Fire brigades and site security teams keep asking us for a small tracked reconnaissance robot with a camera mast that extends upwards. They want to send it into a building ahead of people, drive it up the stairs and look over walls, counters and parked cars. We expect to sell thirty a year.

It has to pass an 800 mm doorway with room to steer, so 720 mm wide at most. It can be 1,000 mm long and, with the mast down, 600 mm high. Two people load it into a van, so keep it under 65 kg. It should manage 0.7 m/s on the flat, 30° ramps and steps of 200 mm. The lens must get to at least 1.7 m above the floor, in under a minute. The camera is the 12 V pan and tilt ball we already buy: 50 mm base, three M3 threads on a 38 mm circle. Customers will want heavier sensor heads later, so rate the mast for 5 kg on its axis, raised on ground up to 4° out of level. Two hours of mixed work per charge, 24 V like the rest of our kit, and IP54 for everything electrical. It needs a stop button that cuts all drives and leaves the robot standing where it is, even on a ramp.

I'd like the build cost near €13,000 each, and I don't want a pile of tooling to pay off at this volume. We have a normal job shop for metal and plastics: cutting, forming, machining, welding and printing. We also have regular suppliers for castings, mouldings, extrusions, gears, springs, rubber, coatings and circuit boards. Buy in whatever is sensible.

The designer's answer:

**What the stairs and the mast ask for**

The robot is taken at the 65 kg limit, a weight of 638 N.

- Ramp: 638 × sin 30° = 319 N. At the belt cord's radius of 80.4 mm that is 25.6 N·m, or 12.8 N·m a side before rolling losses.
- Stairs: 200 mm steps at 30° put the edges 400 mm apart. The tracks must bridge them, and something must reach over the first edge.
- Mast: a 5 kg head plus about 3 kg of column and camera is about 80 N. The lens has to rise from under 570 to over 1,700 mm.
- Battery: two hours from 480 Wh allows a 240 W average.

**Choosing how to climb and how to rise**

| Question | Option | Result at the brief's limits |
|---|---|---|
| Mast | Nested tubes | About 450 mm of tube fits between the belly and the camera's cap. With 100 mm overlaps, a 1,130 mm rise needs four moving tubes and a base, each joint with its own play |
| | **Column zipped from two steel bands** | One diameter, one rotary drive, stored in a low drum and its pedestal |
| Steps | Fixed tracks with a raised front axle | An axle above a 200 mm edge puts the wheel tops near 290 mm, beside the deck |
| | **One pair of swinging front flippers** | Reaches over the edge, then lies flat to lengthen the track |
| Track motors | Across the hull | Two motors with brake and encoder take 316 mm before any reducer. The hull is 264 mm inside, and 341 mm at the full 720 mm width |
| | **Along the hull, right-angle reducers** | Fits, with the battery between them |
| Hull | Cast or moulded shell | Tooling spread over thirty a year |
| | **Cut and bent sheet, welded** | No tooling |

The axles are 540 mm apart and the flipper tips 237 mm further on. Together they span 777 mm, nearly two gaps between stair edges. At 35° up, the tip axle stands 100 + 237 × sin 35° = 236 mm high, above the edge.

**Tracks that carry the weight between the wheels**

Each side has ten axles at 38 mm pitch with two 36 mm acetal rollers each. They hold the belt under the end wheels 13 mm off the floor, so the robot turns on a 342 mm contact length. Lugs on the belt's inner face run in grooves in the wheels and between the roller rails. They carry the drive and, with the flanges on the wheels, keep the belt on.

A 400 W motor and 30:1 reducer give 30 N·m rated and 60 peak per side, against 12.8 needed. Speed is 3,000 / 30 = 100 rpm, or 0.84 m/s. With 400 N belt tension the rear axle sees 800 N. It acts outside the two 6004 bearings, so the outer one carries 800 × 29.5 / 21 = 1,120 N. Half the robot's weight on that wheel adds at most 319 × 29.5 / 21 = 450 N, and the total of 1,570 N is under a third of the bearing's 5,000 N static rating.

**Flippers on one shaft**

Both arms share a 25 mm shaft, so one drive serves both; they cannot move separately. On level ground, pressing the tips down in front to raise the nose takes at most 73 N·m, even with all the weight on the mast's axis: 638 × 376 / 777 = 309 N, times 0.237 m.

A 100 W motor, a 160:1 reducer rated 44 N·m and a 40:17 gear pair give 44 × 40 / 17 = 104 N·m at 48°/s. A friction clutch set to slip at 150 N·m lets a hard landing put 150 × 17 / 40 = 64 N·m on the reducer, whose peak rating of 70 is reached at 165. The clutch's scatter isn't known yet: its maker must state it before release, and if it exceeds that margin the clutch must be set lower. At slip the shaft sees 16 × 150,000 / (π × 25³) = 49 MPa away from its keyways. A notch factor of 3 there makes it 147 MPa, against about 0.58 × 650 = 377 for quenched and tempered 42CrMo4. The flipper belts are driven by the front wheels and need no motor.

**A mast made of a toothed helix and a strip**

An edge-wound band, 8 × 1.2 mm, has twelve teeth a turn. A slotted strip, 36 × 0.4 mm, wraps round it at 28 mm pitch, and each tooth pins two overlapping turns. The result is an 82 mm tube.

Lowered, the band's 52.7 turns need at most about 63 mm of stack inside the pedestal. The 50 turns of strip used by the 1,400 mm stroke are 13 m long. They coil into a ring about 9 mm thick in a free-turning magazine. A wedge on the rotor peels the strip off as the mast comes down.

Lifting 250 N with a friction of 0.2 needs 250 × 0.039 × tan(6.5° + 11.3°) = 3.1 N·m at the rotor. The 100 W motor and 40:1 worm give 0.318 × 40 × 0.45 = 5.7 N·m. At 75 rpm the mast rises 35 mm/s. Grooves in the acetal guide take the rows of teeth, so the column cannot turn.

**Keeping the camera lead out of the rotor**

The lead comes off a spring reel with a slip ring and runs up a fixed tube inside the hollow spindle to a gland in the head. The run is 1.85 m at full stroke; the reel holds 2.5 m. The reel also drives the lift's limit switch. The control board's signal leads to the front of the hull run high, under the deck.

**Materials and processes at thirty a year**

The cost aim decides these: sheet, bar and plate work, one 60 mm servo face for every drive motor, and bought reducers, clutch, bearings and most electronics. Only the two belts need moulds.

| Pieces | Material | Process | What it asks of the shape |
|---|---|---|---|
| Side plates, floor, nose, tail, cradle | 5052 | Laser, bend, weld | Constant thickness, 3 mm bend radius on the skins |
| Deck, crossmember, tray, roller rails, flipper plates | 6061 | Laser, then drill or bore | Flat |
| Wheels, lift base, drum floor, magazine | 6061 | Turn, drill, some milling | Steps round one axis |
| Gearcases, brackets, tip carriers | 6061 | Mill | Pockets open to few sides |
| Rear and flipper hubs, front sleeves | 7075 | Turn, drill | Seats or keyways in line |
| Shafts, spindle, worm | 42CrMo4 | Turn, mill, thread | Shoulders and keys |
| Flipper gear and pinion | 16MnCr5 | Hob, case-harden, grind | Room for the hob to run out |
| Worm wheel | Bronze | Turn, hob | Straight bore |
| Rollers, skids, rotor, column guide | Acetal | Turn or mill | Running clearance |
| Pedestal, cable tube | 304 | Saw; bend | Stock tube |
| Bands of the mast | 301 spring steel | Coil and tooth; punch and roll | Lengths under 6 m, welded |
| Belts | Rubber on aramid cord | Press mould | Tapered ribs and lugs |

**Putting it together and getting back in**

The welded hull takes its switches and the track drives first, then the flipper drive, which is built whole on the bench and slid in under the nose. The lift drive and pedestal go in on their crossmember. Wheels, tracks and flippers follow, then battery, electronics and deck. The loaded drum and the head go on last. For service the deck slides up the pedestal and swings aside. A screw through the tail tensions each main track.

**Check against the brief**

| Target | Verdict |
|---|---|
| Width 720 mm | Met: 643 over the flipper bolts |
| Length 1,000 mm | Met: 900 with flippers level |
| Height 600 mm, mast down | Met: about 540, where the limit switch stops it |
| Mass 65 kg | To be weighed: budget 50 kg, but a sum of the pieces comes nearer 57 |
| 0.7 m/s | Met: 0.84 rated |
| 30° ramp | Torque met: 12.8 of 30 N·m a side; grip to be tested |
| 200 mm steps | To be tested, once the flippers' torque at a stair's edge is worked out |
| Lens at 1.7 m in a minute | Met: 1.90 m at the limit switch, full stroke in 40 s |
| Camera fit | Met: 50.4 mm socket, three holes on 38 |
| 5 kg raised at 4° | To be tested: estimated 2.4 of 5.7 N·m at 5°. At 4° the column bends under 80 × sin 4° × 1.5 = 8.4 N·m, against an estimated 18 that opens its laps. Tipping has to be worked out from the weighed robot's centre of gravity |
| Two hours | To be tested: 480 Wh |
| 24 V | Met |
| IP54 | To be tested: gasket and lip seals close the hull, one of them between the hollow spindle and the cable tube, and an O-ring closes the tube round the lead. The reel's spring must still draw the lead in through it. The camera, charge socket and aerial sit outside these seals, and their makers must confirm IP54 |
| Stop button | Cut met: one contact cuts tracks, flippers and lift through the contactor, and their spring brakes close; a second cuts the 12 V supply of the camera with its pan and tilt motors, which also blanks the picture. Holding on a ramp to be tested: each track's brake, its torque not yet specified, needs 12.8 / 30 = 0.43 N·m |
| €13,000 | Not costed; stock material, shared motor faces and few moulds serve it. Pieces, bought units, belt moulds and the punch and broach for the mast's bands must be priced before release |

Trade-offs, not all of them settled:

- The nose stands 3 mm ahead of the main tracks, so a kerb must be met with the flippers forward and no more than 35° up.
- Beyond 5° of slope the tilt sensor lets the mast only come down. With the mast already up the robot could still drive onto a ramp or over a stair's edge and tip over, faster than a sensor could stop it, so the tracks and flippers stay locked until the lift's limit switch and its motor's encoder both show the mast down. That costs up to 40 s before the robot can move on, and if the lift fails with the mast up, or the reel fails to draw the lead in, someone has to go in and fetch the robot. That stays open: the buyer must be asked, and a remote override at creeping speed worked out.
- Running clearance lets the raised head move an estimated 6 mm each way.
- The grip of teeth in slots must be trimmed on the first strip.
- The drum is open round the column, so rain gets in and leaves through drains.

**A live camera, a wet spindle and a mast left up**

The contactor alone would leave the camera's two small motors live, so the stop button has a second contact, in the camera's 12 V supply. Those cores run from the control board past the computer to the reel. With two tracks, flippers, lift, pan and tilt, the button cuts all six drives.

Water from the open drum could reach the hull in two ways: through the 0.1 mm running gap of the spindle's bushes, and down the cable tube, whose 5 mm bore leaves 0.75 mm round the lead. A lip seal in the spindle's top runs on the tube and closes the first. For the second, a turned acetal cap on the tube's end holds an O-ring round the 3.5 mm lead. Its seat is 6.2 mm wide, which leaves (6.2 - 3.5) / 2 = 1.35 mm for a ring 1.5 mm thick, so it is squeezed by a tenth.

A toppling robot can hurt someone, so the control board lets tracks and flippers move only while the lift's driver reports the mast down. The limit switch turns with the reel, so if the lead broke with the mast up, the spring would wind it in and the switch would show the mast down. The driver therefore reports the mast down only when the absolute encoder on the lift's motor agrees. A missing report counts as mast up. The mast must also rise only once the tracks stand still; that rule isn't in the model yet.

design.py (build123d, millimetres) builds the pieces and their assembly, and ends with product, the parts list, where each made piece names the folder of its shop programs. Its other words: bodies: what moves as one, the first standing still; joins: how the copies of a body hold; joints: a tree, each at 0 in the pose drawn; stops: copies that meet at the end of a range; couples: gears, screws, belts and cables; rolls: how it runs on the floor; springs: their two ends; cables: drawn only; order: each copy with the way it comes from, and how far; show: about six seconds of the product at work; along: threaded on before the wire is fixed; yearly: how many are made in a year; spec: the ratings, loads, sizes and flows of such a product; drives: what moves each axis; tools: tool points with their payload; tolerances: datums, sizes and fits that matter, by piece. Part 1 of 4:

FILE: design.py
"""Tracked reconnaissance robot with two front flippers and a helical band mast."""

import math
from collections import namedtuple
from functools import cache

from build123d import *
from build123d.topology.shape_core import SkipClean


# A turned piece: (diameter, length) of each step outside and inside, from z = start. A third figure ends a cone.
Turned = namedtuple("Turned", "outside bores start edge", defaults=(0, 0.5))
PITCH = {3: 0.5, 4: 0.7, 5: 0.8, 6: 1, 8: 1.25}
CLEAR = {3: 3.4, 4: 4.5, 5: 5.5, 6: 6.6, 8: 9}
SINK = {4: 9, 5: 11.2}
SLIP = 0.04  # a pilot's clearance, taken off the shaft
GRIP, SEAT_GRIP = 0.01, 0.02  # interference of a bearing's inner ring (k5) and outer ring (N7)
UP = (Align.CENTER, Align.CENTER, Align.MIN)
DOWN = (Align.CENTER, Align.CENTER, Align.MAX)
SIDES = (-1, 1)  # right, left


def polar(radius, angle, centre=(0, 0)):
    return (centre[0] + radius * math.cos(math.radians(angle)), centre[1] + radius * math.sin(math.radians(angle)))


def circle_of(count, diameter, first=0):
    return [polar(diameter / 2, first + 360 * k / count) for k in range(count)]


def grid(xs, ys):
    return [(x, y) for x in xs for y in ys]


def lead_angle(radius, pitch):
    return math.degrees(math.atan2(pitch, 2 * math.pi * radius))


def seat(outside):
    return outside - SEAT_GRIP


def length(piece):
    return sum(step[1] for step in piece.outside)


# ---- Hull: x forward from the middle of the wheelbase, y from the centre plane, z from the floor
AXLE_X, AXLE_Z = 270, 100
HULL_IN, WALL_T, SKIN_T, BEND_R = 132, 8, 3, 3
HULL_OUT = HULL_IN + WALL_T
BELLY_Z, BILGE_Z, SEAM_Z, BROW_Z, HULL_TOP = 50, 70, 90, 141, 183
NOSE_X, NOSE_TOP_X, NOSE_LIP_X = 360, 295, 258
TAIL_X, TAIL_TOP_X, TAIL_LIP_X = -322, -273, -200  # the rear face
BILGE = BILGE_Z - BELLY_Z
FLOOR_LINE = [(TAIL_X, SEAM_Z), (TAIL_X, BILGE_Z), (TAIL_X + BILGE, BELLY_Z), (NOSE_X - BILGE, BELLY_Z), (NOSE_X, BILGE_Z), (NOSE_X, SEAM_Z)]
NOSE_LINE = [(NOSE_X, SEAM_Z), (NOSE_X, BROW_Z), (NOSE_TOP_X, HULL_TOP), (NOSE_LIP_X, HULL_TOP)]
TAIL_LINE = [(TAIL_LIP_X, HULL_TOP), (TAIL_TOP_X, HULL_TOP), (TAIL_X, BROW_Z), (TAIL_X, SEAM_Z)]
FLOOR_Z = BELLY_Z + SKIN_T
SILL_X, SILL_L, SILL_OUT, SILL_PLAY = 5, 220, HULL_OUT + 4, 0.2  # a tab on each side of the floor lies in a notch of the wall, and stands out under it
LEDGE, LEDGE_L, LEDGE_HOLES = 12, 105, (-45, 45)
LEDGE_Y = HULL_IN - LEDGE / 2
DECK_X, DECK_L, DECK_W, DECK_T = 29, 500, 290, 4
GASKET_T, GASKET_GAP, GASKET_W = 2, 1.7, 20
DECK_Z = HULL_TOP + GASKET_GAP
DECK_SIDE_X = [-205 + 87 * k for k in range(6)]
DECK_END_X, DECK_END_Y = (-211, 269), (-45, 45)
DECK_SCREWS = grid(DECK_SIDE_X, [s * (HULL_IN + WALL_T / 2) for s in SIDES]) + grid(DECK_END_X, DECK_END_Y)
PAYLOAD_HOLES = [(x, s * y) for x, y in ((231, 42), (228, 80), (236, 96), (250, 118)) for s in SIDES]
CORNER_SCREWS = [(287, s * (HULL_IN + WALL_T / 2)) for s in SIDES]
CLINCH_HOLE = 5.4
SWITCH_AT, SWITCH_D, SWITCH_L = (-247, 40), 19, 26
CHARGE_AT, CHARGE_D, CHARGE_L = (-247, -40), 16, 18
AERIAL_AT, AERIAL_D, AERIAL_L = (-243, -105), 6.5, 12
AERIAL_FOOT, WHIP_D, WHIP_L = Turned([(11, 3), (9, 9)], []), (8, 6), 36  # a quarter wave at 2.4 GHz is 31, all of it above deck and tracks
STOP_Z, STOP_D, STOP_L = 112, 22, 42
PANEL_PLAY = 0.4
STOP_HOLE = STOP_D + PANEL_PLAY

# ---- Tracks and pulleys
PULLEY_D, FLANGE_D, RIM_BORE, RING_BORE, RING_T = 158, 166, 140, 134, 3
TRACK_W, FLIPPER_TRACK_W, TRACK_PLAY = 80, 54, 1
BACKING, RIB_H, RIB_ROOT, RIB_TIP, RIB_PITCH = 3, 5, 10, 7, 19.5
CORD_IN, CORD_T, CORD_EDGE = 1, 0.8, 2  # the aramid cord in each track's backing
Lugs = namedtuple("Lugs", "grooves root high")  # grooves in a pulley; a lug's length at its root, and its height
MAIN_LUGS, FLIPPER_LUGS, LUG_D, LUG_W, LUG_PLAY = Lugs(21, 11, 9), Lugs(28, 9, 5), 9, 17, 0.5
CORD_LINE = CORD_IN + CORD_T / 2
CORD_R = PULLEY_D / 2 + CORD_LINE
PULLEY_Y, WEB_T, WEB_BORE, WEB_PLAY, WEB_Y = 144, 8, 74, 0.2, 200
TRACK_Y = PULLEY_Y + RING_T + (TRACK_W + TRACK_PLAY) / 2
RIM_Y = PULLEY_Y + RING_T + TRACK_W + TRACK_PLAY
HUB_Y = WEB_Y + WEB_T
RING_SCREWS, RING_THREAD = circle_of(7, 150), 9
HUB_SCREWS = circle_of(6, 90)
WINDOWS, WINDOW_D = circle_of(6, 100, 30), 20
MAIN_PULLEY = Turned([(FLANGE_D, RING_T), (PULLEY_D, TRACK_W + TRACK_PLAY)], [(150, 31), (RING_BORE, WEB_Y - PULLEY_Y - 31), (WEB_BORE, WEB_T), (RING_BORE, RIM_Y - HUB_Y)])
FLIPPER_Y, PILOT_L, NECK_L = 235, 7, 6
FLIPPER_TRACK_Y = FLIPPER_Y + NECK_L + RING_T + (FLIPPER_TRACK_W + TRACK_PLAY) / 2
FLIPPER_RIM_Y = FLIPPER_Y + NECK_L + RING_T + FLIPPER_TRACK_W + TRACK_PLAY
CUP_SCREWS = circle_of(6, 72, 42)
FLIPPER_PULLEY = Turned([(seat(62) - SLIP, PILOT_L), (150, NECK_L), (FLANGE_D, RING_T), (PULLEY_D, FLIPPER_TRACK_W + TRACK_PLAY)],
                        [(40, PILOT_L + WEB_T - 12), (seat(47), 12), (RIM_BORE, FLIPPER_RIM_Y - FLIPPER_Y - WEB_T)], -PILOT_L)  # seat for bearing 6005

# ---- Rear axle
REDUCER_Y, AXLE_Y, REAR_BEARING_Y, AXLE_SPACER_L = 116, 120, 152, 9
FACE, FACE_PILOT, FACE_PILOT_L, FACE_SCREWS, SHAFT_D, SHAFT_L = 60, 50, 3, circle_of(4, 70, 45), 14, 30  # 60 mm servo flange
FACE_CORNER_R, SHAFT_KEY_L = 5, 25
MOUNT_T, TENSION = 6, 3
HOUSING_D, HOUSING_SCREWS = 80, circle_of(4, 104, 45)
AXLE_HOUSING = Turned([(HOUSING_D, HULL_OUT - REDUCER_Y), (122, MOUNT_T), (54, 47)], [(FACE_PILOT, 4), (seat(42), 44), (37, AXLE_SPACER_L), (seat(42), 20)])  # seats for bearings 6004
REAR_AXLE = Turned([(26, REAR_BEARING_Y - AXLE_Y), (20, 65)], [(SHAFT_D, 29), (0, 68)])
AXLE_SPACER = Turned([(25, AXLE_SPACER_L)], [(20.1, AXLE_SPACER_L)], 0, 0.3)
REAR_HUB_Y = REAR_BEARING_Y + 2 * (12 + AXLE_SPACER_L)
HUB_DISC_T, HUB_BOSS, AXLE_WASHER_T = 4, 6, 4
REAR_HUB = Turned([(36, HUB_BOSS), (WEB_BORE - WEB_PLAY, WEB_T), (126, HUB_DISC_T), (36, HUB_BOSS)], [(20, 2 * HUB_BOSS + WEB_T + HUB_DISC_T)])
Keyed = namedtuple("Keyed", "shaft width height sunk hub")  # DIN 6885
KEY_14, KEY_20, KEY_25 = Keyed(14, 5, 5, 3, 2.3), Keyed(20, 6, 6, 3.5, 2.8), Keyed(25, 8, 7, 4, 3.3)
AXLE_KEY_Y, AXLE_KEY_L, KEY_L, LONG_KEY_L, SOCKET_KEY_L, END_THREAD = 205.5, 20, 22, 40, 26, 16
DRAW_Y, DRAW_THREAD, DRAW_WASHER_T = 124, 14.5, 2  # a screw through the tail draws each axle housing back to tension its track

# ---- Front axle
SLEEVE_SCREWS = [polar(50, angle) for angle in (72, 108, 220, 320)]
SPIGOT_D, FRONT_BEARING_Y, CLIP_D, CLIP_W = 58, (162, 196), 37.5, 1.85  # groove for circlip DIN 471 40
CASE_PILOT, CASE_PILOT_L = 88, 3  # each gear's case is centred on the piece that holds its shaft's bearing
SHAFT_BEARING_Y = (HULL_IN - CASE_PILOT_L, FLIPPER_Y + WEB_T - 12)
# The lip seal goes into the sleeve's outer end last, so that a tube can back the bearing's inner ring while the shaft is pressed in.
SHAFT_SEAL, SEAL_SUNK, SLEEVE_BORE = (25, 33, 6), 1, 31
FRONT_SLEEVE = Turned([(SPIGOT_D - SLIP, CASE_PILOT_L + WALL_T), (114, MOUNT_T), (46, 16), (40, 52)],
                      [(seat(47), 12), (37, 9), (SLEEVE_BORE, 57), (SHAFT_SEAL[1], SHAFT_SEAL[2] + SEAL_SUNK)], -CASE_PILOT_L)  # seats for bearings 6005 and 6908
SHAFT_SEAL_Y = SHAFT_BEARING_Y[0] + length(FRONT_SLEEVE) - FRONT_SLEEVE.bores[-1][1]
FRONT_HUB_Y, HUB_SINK, HUB_SINK_D, CUP_THREAD = 160, 19, 11, 11
FRONT_HUB = Turned([(WEB_BORE - WEB_PLAY, HUB_Y - FRONT_HUB_Y), (106, FLIPPER_Y - HUB_Y)], [(seat(62), 14), (56, 22), (seat(62), 39)])
ENCODER_PLATE_W, ENCODER_PLATE_Z, ENCODER_PLATE_T, HEAD_X, HEAD_SCREWS = 96, (-44, 56), 8, 35, [(38, -8), (38, 8)]

# ---- Road rollers
ROLLERS, ROLLER_PITCH, ROLLER_D, ROLLER_W, BOGIE_X = 10, 38, 36, 20, 5
ROLLER_Z = BACKING + RIB_H + ROLLER_D / 2
ROLLER_X = [ROLLER_PITCH * (k - (ROLLERS - 1) / 2) for k in range(ROLLERS)]
RAIL_T, RAIL_GAP, RAIL_UP, RAIL_END = 8, 21, 16, 186  # the lugs run between the rails
# A stair's edge under half the robot lifts the track 6 between two rollers, at 400 N of tension; the rails clear it by 8 there, and by 4.5 under each axle.
RAIL_DOWN, RAIL_BOSS_R = 10, 13.5
EAR_X, EAR_W, EAR_Z, EAR_SCREWS, EAR_THREAD = 134, 46, 53, (-12, 12), 8
TIE_AT = grid((-152, 152), (12, 22))
RAIL_OUT = RAIL_GAP / 2 + RAIL_T
ROLLER_BORE, KNURL_GRIP, KNURL_L = 7.5, 0.08, 16  # the rollers are pressed on the axle's knurled ends
ROLLER = Turned([(12, 1), (ROLLER_D, ROLLER_W)], [(ROLLER_BORE, KNURL_L + 1), (0, 2), (22, 2)], 0, 1)
IDLER_SEAT, IDLER_SEAT_L, IDLER_HOLE, IDLER_FLANGE = 22 - GRIP, 7, 17, (25, 1.5)  # for bearings 608 and F608
ROLLER_AXLE = Turned([(ROLLER_BORE + KNURL_GRIP, KNURL_L), (8 + GRIP / 2, 2 * RAIL_OUT), (ROLLER_BORE + KNURL_GRIP, KNURL_L)], [], -RAIL_OUT - KNURL_L)
# It runs free on the axle between the rails, 1 above the lugs, and carries them when a stone lifts the middle of the track.
CENTRE_ROLLER = Turned([(12, 1.4), (2 * (ROLLER_D / 2 - MAIN_LUGS.high - 1), 20), (12, 1.4)], [(8.1, 22.8)], -11.4, 0.3)
RAIL_TIE = Turned([(8, RAIL_GAP)], [])
BRACKET_X, BRACKET_T, FOOT_T, GUSSET_T, BRACKET_H, BRACKET_OUT, GUSSET_OUT = (-22, 20), 8, 6, 4, 47, 67, 38
BRACKET_BOLTS = grid((-9.5, 9.5), (17, 36))
FOOT_SCREWS = grid(EAR_SCREWS, [TRACK_Y - HULL_OUT + s * (RAIL_GAP + RAIL_T) / 2 for s in SIDES])

# ---- Flippers: u along the arm, v across it
ARM, ARM_ANGLE, TIP_D, TIP_W, TIP_SEAT_L = 237, -15.5, 56, 18, 13
PLATE_GAP = 6  # the ring screws' heads take 2.2 of it, and the welded hull's width up to 2 more
PLATE_Y, INNER_PLATE_Y, PLATE_T, OUTER_T = FLIPPER_RIM_Y + RING_T + PLATE_GAP, 245, 4, 6
BOSS_R, TIP_CLEAR_R, ROOT_CLEAR_R = 34, 31, 90
PLATE_EDGE = [(22, BOSS_R), (40, 44), (58, 66), (208, 29)]
PLATE_SCREWS = circle_of(6, 46, 30)
DOWELS, DOWEL_D, DOWEL_L, DOWEL_OUT, DOWEL_SUNK = circle_of(3, 46, 60), 5, 10, 4, 4.5  # reamed through the hub's flange and blind into its plate
DOWEL_SEAT = DOWEL_D - 0.02  # an undersize reamer: the dowels are tight in both pieces, so none can creep out
DOWEL_PILOT = (4.8, 5)  # the flat-bottomed drill that goes ahead of the reamer, and its depth in the plate
SKID_SCREWS, TIP_BOLTS = [(100, 46), (167, 29)], [(195, -16.5), (195, 16.5)]
TAPER = math.degrees(math.asin((PULLEY_D - TIP_D) / 2 / ARM))
SKID_FROM, SKID_L, SKID_H, SKID_SLOT, SKID_THREAD = 72, 90, 24, (LUG_W + 6, FLIPPER_LUGS.high + LUG_PLAY), 14  # along the belt's run
SKID_W = PLATE_Y - INNER_PLATE_Y - PLATE_T
CARRIER_T, CARRIER_U, CARRIER_W, CARRIER_R = 18, (183, 208), 52, 18
FLIPPER_HUB = Turned([(40, 22), (58, 10)], [(25, 32)])
TIP_WHEEL = Turned([(12, 1), (TIP_D, TIP_W)], [(8.05, TIP_SEAT_L), (0, 4), (40, 2)], 0, 1)
TIP_WHEEL_Z = CARRIER_T / 2 + 0.1  # the wheels are screwed to the axle's ends, clear of the bearings
TIP_AXLE, TIP_THREAD = Turned([(8 + GRIP / 2, 2 * (TIP_WHEEL_Z + TIP_SEAT_L))], [], -TIP_WHEEL_Z - TIP_SEAT_L), 10
INNER_POST, OUTER_POST = (Turned([(14, gap - CARRIER_T / 2)], [(CLEAR[6], gap - CARRIER_T / 2)]) for gap in (FLIPPER_TRACK_Y - INNER_PLATE_Y - PLATE_T, PLATE_Y - FLIPPER_TRACK_Y))

# ---- Flipper gear, z = 0 on the left wall
MODULE, GEAR_TEETH, PINION_TEETH, TOOTH_PLAY, GEAR_W, GEAR_Z, PINION_ANGLE = 2, 40, 17, 0.1, 24, -39, 45
PINION_AT = polar(MODULE * (GEAR_TEETH + PINION_TEETH) / 2, PINION_ANGLE)
CLUTCH_D, CLUTCH_L, CLUTCH_BUSH, CLUTCH_THREAD, CLUTCH_NUT_L, SLIP_TORQUE = 65, 65, 40, 38, 16, 150
CLUTCH_Z = -CASE_PILOT_L - CLUTCH_L
# Each dry lining lies inside a collar of the gear, where an O-ring on the rim of its plate shuts out the grease.
LINING, GEAR_COLLAR_D, GEAR_COLLAR_L, GEAR_COLLAR_BORE = (CLUTCH_D - 1, 2.5), 70, 6, CLUTCH_D + 0.2
O_RING_T, O_GROOVE_D, O_GROOVE_W, O_RING_OUT = 1.5, 67.4, 2, 3.8  # for O-ring 65 x 1.5, squeezed by a fifth
O_RINGS_Z = (GEAR_Z - O_RING_OUT, GEAR_Z + GEAR_W + O_RING_OUT)
FLIPPER_GEAR = Turned([(GEAR_COLLAR_D, GEAR_COLLAR_L), (MODULE * (GEAR_TEETH + 2), GEAR_W), (GEAR_COLLAR_D, GEAR_COLLAR_L)],
                      [(GEAR_COLLAR_BORE, GEAR_COLLAR_L), (CLUTCH_BUSH, GEAR_W), (GEAR_COLLAR_BORE, GEAR_COLLAR_L)], GEAR_Z - GEAR_COLLAR_L, 0.3)
COLLAR_ROOM = (GEAR_COLLAR_D + 0.6, GEAR_COLLAR_L - GEAR_Z + 0.5)
SPUR_CASE_T, SPUR_CASE_WEB, SPUR_POCKET, PINION_BEARING_Z = 58, 45, (86, 41), (-55, -13)
PINION = Turned([(25 + GRIP, 8.5), (28, 6), (MODULE * (PINION_TEETH + 2), GEAR_W + 2), (12, 13)], [(SHAFT_D, 30), (0, 23.5)], -54.5, 0.3)  # journals for bearings 6905 and HK1212
SPUR_CASE_X, SPUR_CASE_Y, SPUR_CASE_CORNER = 48, (-46, 56), (-22, 22)
NEEDLE_GRIP = 0.04  # a drawn cup in aluminium takes an S6 seat
PINION_BORES = [(FACE_PILOT, FACE_PILOT_L), (seat(42), 12), (40, 44.5), (18 - NEEDLE_GRIP, SPUR_CASE_T + 0.5)]  # diameter, depth from the reducer's face
RING_GRIP = 0.08
PILOT_RING = Turned([(CASE_PILOT + RING_GRIP, CASE_PILOT_L)], [(SPIGOT_D, CASE_PILOT_L)], -CASE_PILOT_L, 0.3)
# The two left bearings locate the shaft, between the clutch and a circlip DIN 471 25; on the right it floats.
SHAFT_FLOAT, SHAFT_CLIP_D, SHAFT_CLIP_W, SHAFT_CLIP_Y = 3, 23.9, 1.3, SHAFT_BEARING_Y[1] + 12.2
SHOULDERS_Y = (SHAFT_FLOAT - SHAFT_BEARING_Y[0], HULL_IN + CLUTCH_Z)
FLIPPER_SHAFT = Turned([(25, PLATE_Y + SHOULDERS_Y[0]), (28, SHOULDERS_Y[1] - SHOULDERS_Y[0]), (25, PLATE_Y - SHOULDERS_Y[1])], [], -PLATE_Y)
HUB_KEY_L, CLUTCH_KEY_L = length(FLIPPER_HUB), 56
HUB_KEYS_Y, CLUTCH_KEY_Y = [s * (PLATE_Y - HUB_KEY_L / 2) for s in SIDES], SHOULDERS_Y[1] + CLUTCH_L / 2
SHAFT_KEYS = [(y, HUB_KEY_L + KEY_25.width) for y in HUB_KEYS_Y] + [(CLUTCH_KEY_Y, CLUTCH_KEY_L)]

# ---- Worm gear of the lift, z = 0 on the case's open face
TEETH, CENTRES, HELIX, BACKLASH, WHEEL_W, WORM_Z = 40, 53, 4.45, 0.2, 18, -32
LEAD = math.pi * MODULE / math.cos(math.radians(HELIX))
WHEEL_PITCH_D = TEETH * LEAD / math.pi
WORM_PITCH_D = 2 * CENTRES - WHEEL_PITCH_D
WORM_ROOT_D, WORM_HALF = WORM_PITCH_D - 2.5 * MODULE, 13
WORM_ROOT_W = LEAD / 2 - 2.5 * MODULE * math.tan(math.radians(20)) + BACKLASH
WORM_BEARING_X = (-32, 35)
WORM_TIP_D, WORM_RELIEF, WORM_CHAMFER = WORM_PITCH_D + 2 * MODULE, (20.4, 6), 4  # both ends of the thread are chamfered to below its root, so it leaves no feather edge
WORM_THREAD = [(WORM_RELIEF[0], WORM_CHAMFER, WORM_TIP_D), (WORM_TIP_D, 2 * (WORM_HALF - WORM_CHAMFER)), (WORM_TIP_D, WORM_CHAMFER, WORM_RELIEF[0])]
WORM = Turned([(12 + GRIP, 9.5), (18, 9), *WORM_THREAD, WORM_RELIEF, (29, 16), (25 + GRIP, 11.5)], [(0, 48), (SHAFT_D, 30)], -31.5, 0.3)
WHEEL_HUB_L, WHEEL_RECESS = 30, 16  # the locknut lies in the recess
WORM_WHEEL = Turned([(68, 5), (WHEEL_PITCH_D + 2 * MODULE, WHEEL_W), (38, 22), (31, 1)], [(60, WHEEL_RECESS), (25, WHEEL_HUB_L)], -WHEEL_HUB_L - WHEEL_RECESS, 0.3)
CASE_X, CASE_T, CASE_WEB, CASE_STEP_Y, CASE_POCKET, CASE_HOLE, CASE_THREAD, FACE_THREAD = 50, 62, 48, 23, (86, 43), 69, 11, 9
CASE_LINE = [(-CASE_X, -46), (CASE_X, -46), (CASE_X, 83), (20, 83), (9, 72), (-34, 72), (-CASE_X, 52)]
CASE_SCREWS = [polar(50, angle) for angle in (55, 125, 220, 320)]
END_CAP, END_CAP_X = (22, 4), -39  # shuts the bore through which an anvil backs the end bearing's inner ring
CASE_BORES = [(FACE_PILOT, FACE_PILOT_L), (seat(47), CASE_X - WORM_BEARING_X[1]), (34, 72), (seat(32), CASE_X - WORM_BEARING_X[0]), (END_CAP[0], 2 * CASE_X)]  # diameter, depth from the motor face

# ---- Motors and reducers
BRAKE_L, ENCODER_L, MOTOR_FLANGE_T, ADAPTER_T = 32, 22, 8, 14
MOTOR_L = {"Track": 104, "Flipper": 44, "Lift": 44}
ANGLE_REDUCER_L, PLANETARY_L, TRACK_RATIO, PLANETARY_RATIO = 81, 92, 30, 160
CORE_Z, MOTOR_CORE_D, CARRIER_D, CARRIER_L, INPUT_L = -4, 30, 44, {"Track": 40, "Flipper": 50}, {"Track": 58.9, "Flipper": 37.9}  # what turns inside motors and reducers

# ---- Lift, z from the floor
MAST_X, DRIVE_TURN, BAND_TURN = 106, -160, 220
BELLY_GAP = 8  # under the lift's drive: the weldment strays by 1, and the belly gives up to 4 with the robot lying on it
MEMBER_Z, MEMBER_T, MEMBER_X, FRONT_LEDGE_X = FLOOR_Z + BELLY_GAP + CASE_T, 6, (30, 187), 88
BASE_Z = MEMBER_Z + MEMBER_T
PEDESTAL_D, PEDESTAL_T, DRUM_D, DRUM_Z, DRUM_TOP, DRUM_T, LID_T = 120, 1.5, 250, 312, 412, 1.5, 2
PLUG_D, PEDESTAL_SCREW_Z, PEDESTAL_SCREW_ANGLES = PEDESTAL_D - 2 * PEDESTAL_T - 0.4, (BASE_Z + 5, DRUM_Z - 7), range(10, 360, 90)
BEARING_GAP = 110  # between the spindle's bearings
STACK_Z, TOP_BEARING_Z, CARRIER_Z, ROTOR_Z, ROTOR_TOP = BASE_Z + 10, MEMBER_Z + 12 + BEARING_GAP, 321, 329, 398
LIFT_BASE = Turned([(CASE_PILOT - SLIP, CASE_PILOT_L + MEMBER_T), (PLUG_D, STACK_Z - BASE_Z), (67, 72), (67, 12, 55), (55, 42)],
                   [(seat(47), CASE_PILOT_L + 12), (42, BEARING_GAP), (seat(47), 20)], -CASE_PILOT_L)  # seats for bearings 7005 and a lip seal
SUMP_AT, SUMP_TUBE, SUMP_HOLE, GROMMET_HOLE, GROMMET_LIP = (0, -51), (8, 1), 8.1, 12, 1.5  # the pedestal drains through the belly
SUMP_TUBE_L = STACK_Z - BELLY_Z + GROMMET_LIP
NUT_T, NUT_PITCH, THREAD_L = 8.2, 1.5, 10  # self-locking nut FU05, M25 x 1.5: a socket tightens it along the axis
SPINDLE_SPACER = Turned([(30, BEARING_GAP)], [(26, BEARING_GAP)], 0, 0.3)  # faced to give the bearings their preload; the lower nut is drawn solid against it
SPINDLE_Z, SPINDLE_TOP = MEMBER_Z - WHEEL_HUB_L - THREAD_L, ROTOR_TOP + THREAD_L
SPINDLE = Turned([(25, TOP_BEARING_Z + 12 - SPINDLE_Z), (30, CARRIER_Z - TOP_BEARING_Z - 12), (25, SPINDLE_TOP - CARRIER_Z)], [(14, SPINDLE_TOP - SPINDLE_Z)])
SPINDLE_KEYS = [(MEMBER_Z - WHEEL_HUB_L / 2, KEY_L), (CARRIER_Z + LONG_KEY_L / 2 + 0.5, LONG_KEY_L)]
# The camera's lead comes off a spring reel and runs up a tube that stands still inside the spindle
TUBE_D, TUBE_WALL, TUBE_BEND, TUBE_Z, TUBE_TOP, TUBE_THREAD, TUBE_PITCH = 8, 1.5, 16, MEMBER_Z - 55, SPINDLE_TOP + 4, 8, 1
REEL_D, REEL_H, REEL_OUT, REEL_ANGLE, REEL_SCREWS, REEL_THREAD = 80, 61, 94, 125, circle_of(3, 60), 8
REEL_AT, TUBE_OUT = polar(REEL_OUT, REEL_ANGLE, (MAST_X, 0)), REEL_OUT - REEL_D / 2 + TUBE_THREAD
LIMIT_BOX, REEL_SOCKETS = (24, 34, 40), {"camera": (-32, 9), "limits": (-52, -9)}
BUSH_L = 10
TUBE_SEAL = (TUBE_D, 14, 4)  # in the spindle's top, over the upper bush
BUSHES_Z = (SPINDLE_Z + 2, SPINDLE_TOP - TUBE_SEAL[2] - BUSH_L)
# A cap pressed on the tube's end holds an O-ring 3.5 x 1.5 round the lead, squeezed by a tenth; z = 0 is the tube's end
LEAD_D, WIPER_SEAT = 3.5, (6.2, 2)
WIPER_CAP = Turned([(14, 6)], [(TUBE_D - 0.08, 3), WIPER_SEAT, (4, 1)], -3, 0.3)
COLUMN_R, COLUMN_PITCH, STRIP_H = 41, 28, 36
STRIP_T = 0.4
SLOPE = lead_angle(COLUMN_R, COLUMN_PITCH)
CAMBER_R = 2000  # laid flat the strip is an arc, so that each turn's upper edge fits round the turn above
STRIP_FREE_R = 100  # left free, the strip opens to this radius and lies against the magazine's wall
BAND_R, BAND_W, BAND_T, BAND_EDGE_R, TOOTH_ROOT_R, TOOTH_W = 39, 8, 1.2, 0.5, 40.4, 4
TOOTH_FLANK = [(41.6, TOOTH_W / 2), (44, 0.6)]  # radius, half width: the taper and the wire's round edge lead each tooth into its slot
STRIP_SLOT, STRIP_HOLE = (TOOTH_W + 0.4, BAND_T + 0.2), 3.2  # punched to +-0.05, so a tooth's narrow tip always enters freely
# The slots are skewed one way and the other by turns. As a tooth's wide root comes home it is 0.07 tight across its corners and twists
# the band by a degree, like a wave spring: about 75 N a tooth takes up the play and holds each lap shut against 18 N m
SLOT_SKEW = 4
BAND_TEETH = 12  # teeth a turn
TOOTH_STEP = 360 // BAND_TEETH
FIRST_TOOTH, WAVE_WRAP = TOOTH_STEP // 2, 2 * TOOTH_STEP
COLUMN_WRAP, LOOSE_WRAP, TAB_WRAP = 47 * 360 + 30, 5 * 360 + 180, 20  # degrees of band in the column, below it, and on to the dog at each end
DOG_R, DOG_L = 5.6, 4
BAND_TURNS, COLUMN_STRIPS, FEED_WRAP = 18, 3, 390  # band and strip are each welded from lengths under 6 m
SCARF_PITCH, SCARF_WRAP = COLUMN_PITCH * (1 + BAND_TEETH // 2), 2 * TOOTH_STEP  # a weld crosses both rows between their slots
MIDDLE_WRAP = LOOSE_WRAP + COLUMN_WRAP - 2 * 360 * BAND_TURNS
STRIP_WRAP = (COLUMN_WRAP - FEED_WRAP) // COLUMN_STRIPS  # a whole number of waves, so that the skews alternate across the welds too
STRIP_END = FEED_WRAP + STRIP_WRAP
BAND_Z = 345  # where the strip meets the band
STRIP_Z = BAND_Z + COLUMN_PITCH / 2
HEAD_Z = BAND_Z + COLUMN_PITCH * (COLUMN_WRAP + TAB_WRAP) / 360 + BAND_T / 2
LOOP_R, SPIRAL_R = 60, (82, 85, 87.5, 90, 92.5, 95)  # half turns of spare strip: the feed loop, then the magazine's
LOOP_CENTRE = (COLUMN_R - LOOP_R, 0)
LOOP_PITCH = 2 * math.pi * LOOP_R * math.tan(math.radians(SLOPE / 2))  # the loop leans, so it leaves the magazine level and meets the column at its slope
ROTOR_D, ROTOR_FOOT = 80.6, (68, 5)  # the dog passes the foot
ROTOR = Turned([ROTOR_FOOT, (ROTOR_D, ROTOR_TOP - ROTOR_Z - ROTOR_FOOT[1])], [(25.1, ROTOR_TOP - ROTOR_Z)])
ROTOR_GROOVE_W, ROTOR_GROOVE_R, BLUNT_D, BLUNT_T = 2, 34.6, 16, 1.4
ROTOR_PLATE_D, BAND_WINDOW = 134, (33, 44, -328)
STRIPPER_Z, STRIPPER_T, STRIPPER_R, STRIPPER_ANGLES, STRIPPER_SCREWS, STRIPPER_THREAD = 347, 10, 47, (-22, -115), (-78, -102), 11
PRESS_D, PRESS_L, PRESS_ANGLE, PRESS_GROOVE = 16, 49.8, 20, (12.4, 3)
PRESS_AT = [polar(COLUMN_R + 0.7 + PRESS_D / 2, PRESS_ANGLE), polar(LOOP_R + 1.4 + PRESS_D / 2, -50, LOOP_CENTRE)]
PRESS_GROOVES_Z = [BAND_Z + COLUMN_PITCH * (PRESS_ANGLE / 360 + k) - ROTOR_Z for k in (0, 1)]
PRESS_ROLLER = Turned([(PRESS_D, PRESS_L)], [(8.1, PRESS_L)])
RACE_BORE, RACE_D, RACE_W, RACE_Z = 152.4, 165.1, 6.35, 319.5  # thin-section bearing, 6 x 6 1/2 x 1/4 in
# Both rings slip into their seats and stand a little proud of them; the washers of four screws clamp each to its shoulder
RACE_PROUD, RACE_SCREW_OFF, RACE_WASHER, RACE_THREAD = 0.05, 3, (9, 0.8), 6.2
INNER_RACE_SCREWS, OUTER_RACE_SCREWS = circle_of(4, RACE_BORE - 2 * RACE_SCREW_OFF), circle_of(4, RACE_D + 2 * RACE_SCREW_OFF)
MAGAZINE_FLOOR, MAGAZINE_TOP, MAGAZINE_D, SKIRT_D, SKIRT_H = 2.2, 367, 199, 179, 7.2
MAGAZINE = Turned([(SKIRT_D, SKIRT_H - RACE_PROUD), (MAGAZINE_D, MAGAZINE_TOP - RACE_Z - SKIRT_H)],
                  [(RACE_D + SLIP, RACE_W - RACE_PROUD), (160, SKIRT_H - RACE_W + MAGAZINE_FLOOR), (193, MAGAZINE_TOP - RACE_Z - SKIRT_H - MAGAZINE_FLOOR)], RACE_PROUD, 0.3)
DRUM_SEAT_D, DRUM_FLOOR_T, GUIDE_T = DRUM_D - 2 * DRUM_T - 0.4, 4, 6
RACE_SEAT_TOP = RACE_Z + RACE_W - RACE_PROUD - DRUM_Z
DRUM_FLOOR = Turned([(PLUG_D, 14), (DRUM_D, 2), (DRUM_SEAT_D, 2), (156, RACE_Z - DRUM_Z - DRUM_FLOOR_T), (RACE_BORE - SLIP, RACE_W - RACE_PROUD)],
                    [(100, 14 + DRUM_FLOOR_T), (139, RACE_SEAT_TOP - DRUM_FLOOR_T)], -14, 0.3)
POSTS, POST_THREAD, DRAINS, DRAIN_D = circle_of(4, 222, 45), 11, circle_of(4, 222), 5
GUIDE_Z = DRUM_TOP - LID_T - GUIDE_T
POST = Turned([(10, GUIDE_Z - DRUM_Z - DRUM_FLOOR_T)], [])
GUIDE = Turned([(98, 14), (DRUM_SEAT_D, GUIDE_T)], [(83.4, 14 + GUIDE_T)], -14, 0.4)  # guide and rotor each leave the wall the 0.13 that acetal moves from -10 to 50 C
SPLINE_W, SPLINE_R = TOOTH_W + 0.4, 43.4  # the rows of teeth run in the guide's grooves, so the column can't turn
GUIDE_WINDOWS, GUIDE_WINDOW_D, LID_HOLE = circle_of(8, 170, 22.5), 48, 86.4
LID_NOTCH_D, LID_NOTCH_R = 6, 44  # one at each row of teeth
COLLAR_D, COLLAR_L, CAP_H, CAP_RIM, CAP_SHOULDER, CABLE_HOLE = 85.4, 33, 36, (95, 6), (95, 4, 70), 16
GLAND_D, GLAND_PITCH, DOG_NOTCH = 12, 1.5, (8, 10)
MAST_PLUG = Turned([(80.7, COLLAR_L), (COLLAR_D, 2)], [(66, COLLAR_L - 3), (GLAND_D, 5)])
COLLAR = Turned([(COLLAR_D, COLLAR_L)], [(83.3, COLLAR_L)], 0, 0.2)
# Angle from the upper dog, and height: four screws follow the strip's last turn, and two more, on spacers, complete the top row.
HEAD_SCREWS_BACK = range(0, 360, 90)
HEAD_SCREWS_AT = [(-TAB_WRAP - back, COLUMN_PITCH * (1 - (back + TAB_WRAP) / 360) - BAND_T / 2) for back in HEAD_SCREWS_BACK]
SPACERS_AT = [(s * 120 - TAB_WRAP, HEAD_SCREWS_AT[0][1]) for s in SIDES]
HEAD_SCREWS_AT += SPACERS_AT
CAP_Z, CAMERA_D, CAMERA_SUNK, CAMERA_SCREWS = HEAD_Z + length(MAST_PLUG), 50, 24, circle_of(3, 38)
CAP = Turned([(COLLAR_D, CAP_H - CAP_RIM[1] - CAP_SHOULDER[1], 93), CAP_RIM, CAP_SHOULDER], [(CABLE_HOLE, CAP_H - CAMERA_SUNK), (CAMERA_D + 0.4, CAMERA_SUNK)], 0, 1)
BALL_D, BALL_Z, CUP_D, CUP_H, LENS_W, CAMERA_HEADING = 60, 27, (54, 64), 18, 24, -75
STROKE = 1400
LIFT_DOWN = HEAD_Z - (DRUM_TOP - LID_T)
LIFT_UP = STROKE - LIFT_DOWN
LEAD_RUN = TUBE_OUT + CAP_Z + CAP_H - CAMERA_SUNK + LIFT_UP - TUBE_Z  # from reel to camera at the top of the stroke
REEL_LEAD = 500 * math.ceil((LEAD_RUN + 2 * math.pi * REEL_D) / 500)  # with two turns left on the drum, in stock lengths
DOG_ANGLE = 360 * LIFT_UP / COLUMN_PITCH - LOOSE_WRAP - TAB_WRAP  # on the rotor, at the top of the stroke

# ---- Electrics
BATTERY_X, CRADLE_T, CRADLE_H, PAD, PAD_T = -100, 2, 16, 60, 7
TRAY_X, TRAY_Z, TRAY_T, TRAY_NOTCH, REAR_LEDGE_X = (-198, -8), 136, 3, (-84, 72, 98), -110
BOARD_X, BOARD, BOARD_R, BOARD_T, STANDOFF_L, STANDOFF_D = -143, (100, 88), 3, 1.6, 8, 4.2
BOARD_HOLES = grid((-45, 45), (-39, 39))
Unit = namedtuple("Unit", "size sockets")  # a bought box; each socket is (end in x, y, z, diameter)
DRIVER = Unit((88, 64, 36), {"power": (1, -14, 25, 11), "motor": (1, 0, 22, 12), "encoder": (1, 13, 29, 9), "bus": (-1, 0, 29, 8)})
AUX_DRIVER = Unit((88, 64, 36), {"power": (-1, -16, 29, 11), "bus": (-1, -4, 30, 8), "lift motor": (-1, 8, 17, 10), "lift encoder": (-1, -2, 14, 8), "limits": (-1, 23, 16, 8),
                                 "flipper motor": (1, 15, 29, 10), "flipper encoder": (1, -10, 29, 8)})
COMPUTER = Unit((96, 50, 30), {"radio": (1, 0, 14, 9), "board": (-1, 14, 17, 9), "camera": (-1, -6, 17, 9)})
RADIO = Unit((46, 34, 24), {"computer": (1, -6, 14, 9), "aerial": (-1, 8, 14, 7)})
FUSE_BLOCK = Unit((24, 50, 34), {"battery": (1, -16, 12, 13), "contactor": (1, 2, 10, 13), "board": (-1, -8, 29, 8), "charge": (-1, -11, 18, 8)})
CONTACTOR = Unit((34, 44, 38), {"in": (1, -2, 10, 13), "aux": (1, -16, 25, 9), "right": (1, -6, 33, 9), "left": (1, 4, 25, 9), "coil": (-1, 2, 29, 8)})
PACK_LEAD_Y, LEAD_NOTCH = -42, (10, 32)  # the pack's lead rises to the fuse through a notch in the crossmember, clear of its edge
PACK = Unit((186, 98, 76), {"power": (1, PACK_LEAD_Y, 44, 13)})
BOARD_PLUGS = {"supply": (36, -34), "sensor": (36, -20), "aux bus": (36, -8), "computer": (36, 6), "coil": (36, 32),
               "right bus": (-36, -28), "stop": (-36, -10), "switch": (-36, 10), "left bus": (-36, 28)}
UNIT_FOOT, UNIT_FOOT_T, SOCKET_L = 8, 3, 8
TRACK_DRIVERS_AT, FUSE_BLOCK_AT, CONTACTOR_AT = [(-143, s * 85) for s in SIDES], (-58, -26), (-58, 30)
AUX_DRIVER_AT, COMPUTER_AT, RADIO_AT = (98, -95), (92, 92), (169, -72)


def feet(unit, at=(0, 0)):
    """A box is held at two opposite corners."""
    return [(at[0] + s * (unit.size[0] + UNIT_FOOT) / 2, at[1] + s * (unit.size[1] / 2 - 6)) for s in SIDES]


def turned_by(points, angle, to=(0, 0)):
    return [polar(math.hypot(x, y), math.degrees(math.atan2(y, x)) + angle, to) for x, y in points]


TRAY_UNIT_SCREWS = [p for at in TRACK_DRIVERS_AT for p in feet(DRIVER, at)] + feet(FUSE_BLOCK, FUSE_BLOCK_AT) + feet(CONTACTOR, CONTACTOR_AT)
MEMBER_UNIT_SCREWS = feet(AUX_DRIVER, AUX_DRIVER_AT) + feet(COMPUTER, COMPUTER_AT) + turned_by(feet(RADIO), 90, RADIO_AT)
TRAY_SCREWS = grid([REAR_LEDGE_X + x for x in LEDGE_HOLES], (-LEDGE_Y, LEDGE_Y))
MEMBER_SCREWS = grid([FRONT_LEDGE_X + x for x in LEDGE_HOLES], (-LEDGE_Y, LEDGE_Y))
STANDOFFS = [(BOARD_X + x, y) for x, y in BOARD_HOLES]
LIFT_SCREWS = turned_by(CASE_SCREWS, DRIVE_TURN, (MAST_X, 0))
(DRAIN_AT,), MEMBER_REEL_SCREWS = turned_by([SUMP_AT], DRIVE_TURN, (MAST_X, 0)), turned_by(REEL_SCREWS, 0, REEL_AT)
WALL_CLEAR_6 = [(AXLE_X + x, AXLE_Z + z) for x, z in SLEEVE_SCREWS]
WALL_TAPS = [(x - AXLE_X, AXLE_Z + z) for x, z in HOUSING_SCREWS] + [(BOGIE_X + s * EAR_X + x, EAR_Z + z) for s in SIDES for x, z in BRACKET_BOLTS]
WALL_EDGE_TAPS, EDGE_THREAD = DECK_SIDE_X + [CORNER_SCREWS[0][0]], 10


# ---- Sketches and features that several pieces share
def stepped(steps, z):
    """(radius, z) of a row of steps."""
    points = []
    for d, run, *cone in steps:
        points += [(d / 2, z), ((cone[0] if cone else d) / 2, z + run)]
        z += run
    return points


def lathe_lines(piece):
    """The outside and the bore of a turned piece as (radius, z), with every outer corner chamfered."""
    outside = stepped(piece.outside, piece.start)
    corners = outside + stepped(piece.bores or [(0, length(piece))], piece.start)[::-1]
    lines = ([], [])
    for k, corner in enumerate(corners):
        a, b, c = Vector(*corners[k - 1]), Vector(*corner), Vector(*corners[(k + 1) % len(corners)])
        edge = min(piece.edge, 0.4 * (a - b).length, 0.4 * (c - b).length)
        convex = corner[0] > 0 and (b - a).cross(c - b).Z > 0
        points = [b + (a - b).normalized() * edge, b + (c - b).normalized() * edge] if convex else [b]
        lines[k >= len(outside)].extend((p.X, p.Y) for p in points)
    return lines[0], lines[1][::-1]


def half_section(piece):
    outside, bore = lathe_lines(piece)
    points = outside + bore[::-1]
    points = [p for k, p in enumerate(points) if p[0] or points[k - 1][0] or points[(k + 1) % len(points)][0]]
    with BuildSketch(Plane.XZ) as sketch:
        Polygon(*points, align=None)
    return sketch.sketch


def rounded_outline(points, radius):
    with BuildSketch() as sketch:
        Polygon(*points, align=None)
        fillet(sketch.vertices(), radius)
    return sketch.sketch


def holes(points, diameter, top=0, depth=None, plane=Plane.XY):
    """Plain holes, through or down from a face."""
    with Locations(plane), Locations(*[(x, y, top) for x, y in points]):
        if depth:
            Cylinder(diameter / 2, depth, align=DOWN, mode=Mode.SUBTRACT)
        else:
            Hole(diameter / 2)


def core_depth(size, thread):
    return thread + 2.5 * PITCH[size]


def tapped(places, size, thread):
    """Blind threads along -z of each place, with the core hole running on."""
    with Locations(*places):
        Cylinder(size / 2, thread, align=DOWN, mode=Mode.SUBTRACT)
        Cylinder((size - PITCH[size]) / 2, core_depth(size, thread), align=DOWN, mode=Mode.SUBTRACT)


def radial(radius, angle, z):
    """A place on a round wall, with z pointing out of it."""
    return Location(Plane((*polar(radius, angle), z), x_dir=(0, 0, 1), z_dir=(*polar(1, angle), 0)))


def keyway(key, start, end):
    with Locations((0, 0, start)):
        Box(key.shaft / 2 + key.hub, key.width, end - start, align=(Align.MIN, Align.CENTER, Align.MIN), mode=Mode.SUBTRACT)


def key_outline(key, key_length, z):
    with BuildSketch(radial(key.shaft / 2 - key.sunk, 0, z)) as sketch:
        SlotOverall(key_length, key.width)
    return sketch.sketch


def clip_groove(diameter, z, width):
    with Locations((0, 0, z)):
        add(ring(diameter, diameter + 6, width), mode=Mode.SUBTRACT)


def bent_section(line, t=SKIN_T, r=BEND_R):
    """A sheet's section from its outside corners, with the metal to the left of the line."""
    corners = [Vector(*p) for p in line]
    normals = [Vector(0, 0, 1).cross(b - a).normalized() for a, b in zip(corners, corners[1:])]
    inside = [p + (m + n) * (t / (1 + m.dot(n))) for p, m, n in zip(corners, normals[:1] + normals, normals + normals[-1:])]
    with BuildSketch(Plane.XZ) as sketch:
        with BuildLine():
            FilletPolyline(*corners, radius=r + t)
            FilletPolyline(*inside, radius=r)
            Line(corners[0], inside[0])
            Line(corners[-1], inside[-1])
        make_face()
    return sketch.sketch


def plain_turned(piece):
    with BuildPart() as part:
        revolve(half_section(piece), Axis.Z)
    return part.part


# ---- Hull
def make_side_plate():
    """Lies flat: y is the height in the hull."""
    with BuildPart() as part:
        extrude(rounded_outline(FLOOR_LINE[1:-1] + NOSE_LINE[1:-1] + TAIL_LINE[1:-1], BEND_R + SKIN_T), WALL_T)
        with BuildSketch():
            with Locations((-AXLE_X, AXLE_Z)):
                SlotCenterToCenter(2 * TENSION, HOUSING_D + 0.6)
            with Locations((SILL_X, BELLY_Z)):
                Rectangle(SILL_L + SILL_PLAY, 2 * SKIN_T)
        extrude(amount=WALL_T, mode=Mode.SUBTRACT)
        holes([(AXLE_X, AXLE_Z)], SPIGOT_D)
        holes(WALL_CLEAR_6, CLEAR[6])
        holes(WALL_TAPS, 6)
        tapped([Location(Plane((x, HULL_TOP, WALL_T / 2), z_dir=(0, 1, 0))) for x in WALL_EDGE_TAPS], 4, EDGE_THREAD)
    return part.part


def make_floor():
    with BuildPart() as part:
        extrude(bent_section(FLOOR_LINE), HULL_IN, both=True)
        with BuildSketch(Plane.XY.offset(BELLY_Z)):
            with Locations((SILL_X, 0)):
                RectangleRounded(SILL_L, 2 * SILL_OUT, SKIN_T / 2)
        extrude(amount=SKIN_T)
        holes([DRAIN_AT], GROMMET_HOLE, FLOOR_Z, SKIN_T)
    return part.part


def make_nose():
    with BuildPart() as part:
        extrude(bent_section(NOSE_LINE), HULL_IN, both=True)
        holes(grid(DECK_END_X[1:], DECK_END_Y), CLINCH_HOLE, HULL_TOP, SKIN_T)
    return part.part


TAIL_TOP_HOLES = [(p, CLINCH_HOLE) for p in grid(DECK_END_X[:1], DECK_END_Y)] + [(at, d + PANEL_PLAY) for at, d in ((SWITCH_AT, SWITCH_D), (CHARGE_AT, CHARGE_D), (AERIAL_AT, AERIAL_D))]
TAIL_BACK_HOLES = [((0, STOP_Z), STOP_HOLE)] + [((s * DRAW_Y, AXLE_Z), CLEAR[5]) for s in SIDES]


def make_tail():
    with BuildPart() as part:
        extrude(bent_section(TAIL_LINE), HULL_IN, both=True)
        for at, diameter in TAIL_TOP_HOLES:
            holes([at], diameter, HULL_TOP, SKIN_T)
        for at, diameter in TAIL_BACK_HOLES:
            holes([at], diameter, TAIL_X + SKIN_T, SKIN_T, Plane.YZ)
    return part.part


def make_ledge():
    with BuildPart() as part:
        Box(LEDGE_L, LEDGE, LEDGE, align=DOWN)
        holes(grid(LEDGE_HOLES, [0]), 5)
    return part.part


CRADLE_FLAT = (PACK.size[0] + 1 - 2 * CRADLE_T, PACK.size[1] + 1 - 2 * CRADLE_T)  # between the bends


def make_battery_cradle():
    with BuildPart() as part:
        for turn, span, width in ((0, PACK.size[0] + 1, CRADLE_FLAT[1]), (90, PACK.size[1] + 1, CRADLE_FLAT[0])):
            half = span / 2 + CRADLE_T
            channel = bent_section([(-half, CRADLE_H), (-half, 0), (half, 0), (half, CRADLE_H)], CRADLE_T, CRADLE_T)
            extrude(channel.rotate(Axis.Z, turn), width / 2 - 2 * CRADLE_T, both=True)
    return part.part

def make_deck():
    """For service it slides up the pedestal and swings aside."""
    with BuildPart() as part:
        with BuildSketch():
            with Locations((DECK_X, 0)):
                RectangleRounded(DECK_L, DECK_W, 2)
        extrude(amount=DECK_T)
        holes([(MAST_X, 0)], PEDESTAL_D + 2)
        holes(PAYLOAD_HOLES, 4)
        with Locations(*[(x, y, DECK_T) for x, y in DECK_SCREWS]):
            CounterSinkHole(CLEAR[4] / 2, SINK[4] / 2, counter_sink_angle=90)
    return part.part


def make_deck_gasket():
    """Glued under the deck: a frame no wider than the hull, clear of the pulleys, and a band across it that is stretched round the pedestal."""
    with BuildPart() as part:
        with BuildSketch():
            with Locations((DECK_X, 0)):
                RectangleRounded(DECK_L, 2 * HULL_OUT, 2)
                RectangleRounded(DECK_L - 2 * GASKET_W, DECK_W - 2 * (GASKET_W - 4), 4, mode=Mode.SUBTRACT)
            with Locations((MAST_X, 0)):
                Rectangle(GASKET_W, DECK_W - GASKET_W)
                Circle(PEDESTAL_D / 2 + 8)
        extrude(amount=GASKET_T)
        holes([(MAST_X, 0)], PEDESTAL_D - 1.6)
        holes(DECK_SCREWS, CLEAR[4])
    return part.part


def make_crossmember():
    with BuildPart() as part:
        with BuildSketch() as outline:
            with Locations((MEMBER_X[0], 0)):
                Rectangle(MEMBER_X[1] - MEMBER_X[0], 2 * (HULL_IN - 1), align=(Align.MIN, Align.CENTER))
            with Locations((MEMBER_X[0], PACK_LEAD_Y)):
                Rectangle(*LEAD_NOTCH, align=(Align.MIN, Align.CENTER), mode=Mode.SUBTRACT)
            fillet(outline.vertices(), 4)
        extrude(amount=MEMBER_T)
        holes([(MAST_X, 0)], CASE_PILOT)
        holes([DRAIN_AT], CLEAR[SUMP_TUBE[0]])
        holes(LIFT_SCREWS, CLEAR[6])
        holes(MEMBER_UNIT_SCREWS, 3)
        for size, points in ((5, MEMBER_SCREWS), (4, MEMBER_REEL_SCREWS)):
            with Locations(*[(x, y, MEMBER_T) for x, y in points]):
                CounterSinkHole(CLEAR[size] / 2, SINK[size] / 2, counter_sink_angle=90)
    return part.part


def make_tray():
    (rear, front), (notch, near, far), side = TRAY_X, TRAY_NOTCH, HULL_IN - 1
    left = [(front, near), (notch, near), (notch, far), (front, far), (front, side), (rear, side)]
    with BuildPart() as part:
        extrude(rounded_outline([(x, -y) for x, y in left[::-1]] + left, 4), TRAY_T)
        holes(TRAY_SCREWS, CLEAR[5])
        holes(TRAY_UNIT_SCREWS, 3)
        holes(STANDOFFS, STANDOFF_D)
    return part.part


def make_battery_pad():
    with BuildPart() as part:
        with BuildSketch():
            RectangleRounded(PAD, PAD, 5)
        extrude(amount=PAD_T)
    return part.part


# ---- Tracks: drawn in the plane of their wheels, (x, y, radius) counter-clockwise
MAIN_RUN = [(-AXLE_X, 0, PULLEY_D / 2), *[(BOGIE_X + x, ROLLER_Z - AXLE_Z, ROLLER_D / 2) for x in (ROLLER_X[0], ROLLER_X[-1])], (AXLE_X, 0, PULLEY_D / 2)]
FLIPPER_RUN = [(0, 0, PULLEY_D / 2), (ARM, 0, TIP_D / 2)]


def wraps(run):
    """For each wheel: centre, radius, the angle at which the track meets it, its wrap, and the straight that follows."""
    leaves = []
    for (x, y, r), (x2, y2, r2) in zip(run, run[1:] + run[:1]):
        span = math.hypot(x2 - x, y2 - y)
        leaves.append((math.degrees(math.atan2(y2 - y, x2 - x) - math.acos((r - r2) / span)), math.sqrt(span**2 - (r - r2) ** 2)))
    return [((x, y), r, leaves[k - 1][0], (leaves[k][0] - leaves[k - 1][0]) % 360, leaves[k][1]) for k, (x, y, r) in enumerate(run)]


def run_outline(run, grow):
    with BuildSketch() as sketch:
        with BuildLine():
            arcs = [CenterArc(centre, r + grow, meets, wrap) for centre, r, meets, wrap, _ in wraps(run)]
            for arc, following in zip(arcs, arcs[1:] + arcs[:1]):
                Line(arc @ 1, following @ 0)
        make_face()
    return sketch.sketch


def along_run(run, pitch, grow=0, creep=0):
    """Point and outward angle at even steps round a track, from the middle of its first wrap."""
    legs = [(centre, r + grow, meets, math.radians(wrap) * (r + grow), straight) for centre, r, meets, wrap, straight in wraps(run)]
    total = sum(leg[3] + leg[4] for leg in legs)
    count, spots = round(total / pitch), []
    for k in range(count):
        s = (legs[0][3] / 2 + creep + total * k / count) % total
        for centre, r, meets, arc, straight in legs:
            if s <= arc + straight:
                angle = meets + math.degrees(min(s, arc) / r)
                spots.append((polar(max(s - arc, 0), angle + 90, polar(r, angle, centre)), angle))
                break
            s -= arc + straight
    return spots


def lug_places(run, lugs, creep):
    """A track keeps its length at the cord, so lugs and grooves have their pitch there."""
    return along_run(run, 2 * math.pi * CORD_R / lugs.grooves, CORD_LINE, creep)


def lug_outline(lugs):
    """x = 0 is the track's inner face; the flanks taper to a round crest."""
    with BuildSketch() as sketch:
        with BuildLine():
            lean = math.degrees(math.atan2(lugs.root - LUG_D, 2 * lugs.high - LUG_D))
            crest = CenterArc((LUG_D / 2 - lugs.high, 0), LUG_D / 2, 90 + lean, 180 - 2 * lean)
            Polyline(crest @ 1, (CORD_IN / 2, -lugs.root / 2), (CORD_IN / 2, lugs.root / 2), crest @ 0)
        make_face()
    return sketch.sketch


def track(run, width, lugs, creep):
    lug = lug_outline(lugs)
    with BuildSketch() as row:
        with Locations(*[Location((*polar(-CORD_LINE, angle, at), 0), angle) for at, angle in lug_places(run, lugs, creep)]):
            add(lug)
    with BuildPart() as part:
        with BuildSketch():
            add(run_outline(run, BACKING))
            with Locations(*[Location((*at, 0), angle) for at, angle in along_run(run, RIB_PITCH, BACKING)]):
                Polygon((-1, -RIB_ROOT / 2), (RIB_H, -RIB_TIP / 2), (RIB_H, RIB_TIP / 2), (-1, RIB_ROOT / 2), align=None)
            add(run_outline(run, 0), mode=Mode.SUBTRACT)
        extrude(amount=width / 2, both=True)
        extrude(row.sketch, LUG_W / 2, both=True)
    return part.part


def cord(run, width):
    """Flush with one edge of the track, where it stands on the mould's floor."""
    with BuildPart() as part:
        with BuildSketch(Plane.XY.offset(-width / 2)):
            add(run_outline(run, CORD_IN + CORD_T))
            add(run_outline(run, CORD_IN), mode=Mode.SUBTRACT)
        extrude(amount=width - CORD_EDGE)
    return part.part


def corded_track(run, width, lugs, creep):
    room = cord(run, width)
    with BuildPart() as part:
        add(track(run, width, lugs, creep))
        add(room, mode=Mode.SUBTRACT)
    return part.part


def make_main_track():
    return corded_track(MAIN_RUN, TRACK_W, MAIN_LUGS, MAIN_CREEP)


def make_flipper_track():
    return corded_track(FLIPPER_RUN, FLIPPER_TRACK_W, FLIPPER_LUGS, FLIPPER_CREEP)


# ---- Wheels and axles: z is the axis, pointing away from the hull
def groove_sizes(lugs, track_width):
    """Width, radius to the centre of the round bottom, and length from the pulley's face."""
    return lugs.root + 2 * LUG_PLAY, PULLEY_D / 2 - lugs.high + lugs.root / 2, (track_width + TRACK_PLAY + LUG_W) / 2 + 1


def groove_cutter(lugs, track_width, face):
    wide, centre, long = groove_sizes(lugs, track_width)
    with BuildPart() as part:
        with BuildSketch(Plane.XY.offset(face)):
            with PolarLocations(centre + wide / 2, lugs.grooves, 180 / lugs.grooves):
                SlotCenterToCenter(wide, wide)
        extrude(amount=-long)
    return part.part


def make_main_pulley():
    face = RIM_Y - PULLEY_Y
    with BuildPart() as part:
        revolve(half_section(MAIN_PULLEY), Axis.Z)
        add(groove_cutter(MAIN_LUGS, TRACK_W, face), mode=Mode.SUBTRACT)
        holes(HUB_SCREWS, 6)
        holes(WINDOWS, WINDOW_D)
        tapped([(x, y, face) for x, y in RING_SCREWS], 4, RING_THREAD)
    return part.part


def make_flipper_pulley():
    face = FLIPPER_RIM_Y - FLIPPER_Y
    with BuildPart() as part:
        revolve(half_section(FLIPPER_PULLEY), Axis.Z)
        add(groove_cutter(FLIPPER_LUGS, FLIPPER_TRACK_W, face), mode=Mode.SUBTRACT)
        holes(CUP_SCREWS, CLEAR[5])
        tapped([(x, y, face) for x, y in RING_SCREWS], 4, RING_THREAD)
    return part.part


def make_flange_ring():
    with BuildPart() as part:
        Cylinder(FLANGE_D / 2, RING_T, align=UP)
        Hole(RING_BORE / 2)
        holes(RING_SCREWS, CLEAR[4])
    return part.part


def make_rear_hub():
    with BuildPart() as part:
        revolve(half_section(REAR_HUB), Axis.Z)
        holes(HUB_SCREWS, CLEAR[6])
        holes(WINDOWS, WINDOW_D)
        keyway(KEY_20, 0, length(REAR_HUB))
    return part.part


def make_front_hub():
    with BuildPart() as part:
        revolve(half_section(FRONT_HUB), Axis.Z)
        holes(HUB_SCREWS, CLEAR[6])
        holes(HUB_SCREWS, HUB_SINK_D, length(FRONT_HUB), HUB_SINK)
        tapped([(x, y, length(FRONT_HUB)) for x, y in CUP_SCREWS], 5, CUP_THREAD)
    return part.part


DRAW_TAP = radial(HOUSING_D / 2, 180, DRAW_Y - REDUCER_Y)


def make_axle_housing():
    with BuildPart() as part:
        revolve(half_section(AXLE_HOUSING), Axis.Z)
        holes(FACE_SCREWS, CLEAR[5])
        with BuildSketch(Plane.XY.offset(HULL_OUT - REDUCER_Y)):
            with Locations(*HOUSING_SCREWS):
                SlotCenterToCenter(2 * TENSION, CLEAR[6])
        extrude(amount=MOUNT_T, mode=Mode.SUBTRACT)
        tapped([DRAW_TAP], 5, DRAW_THREAD)
    return part.part
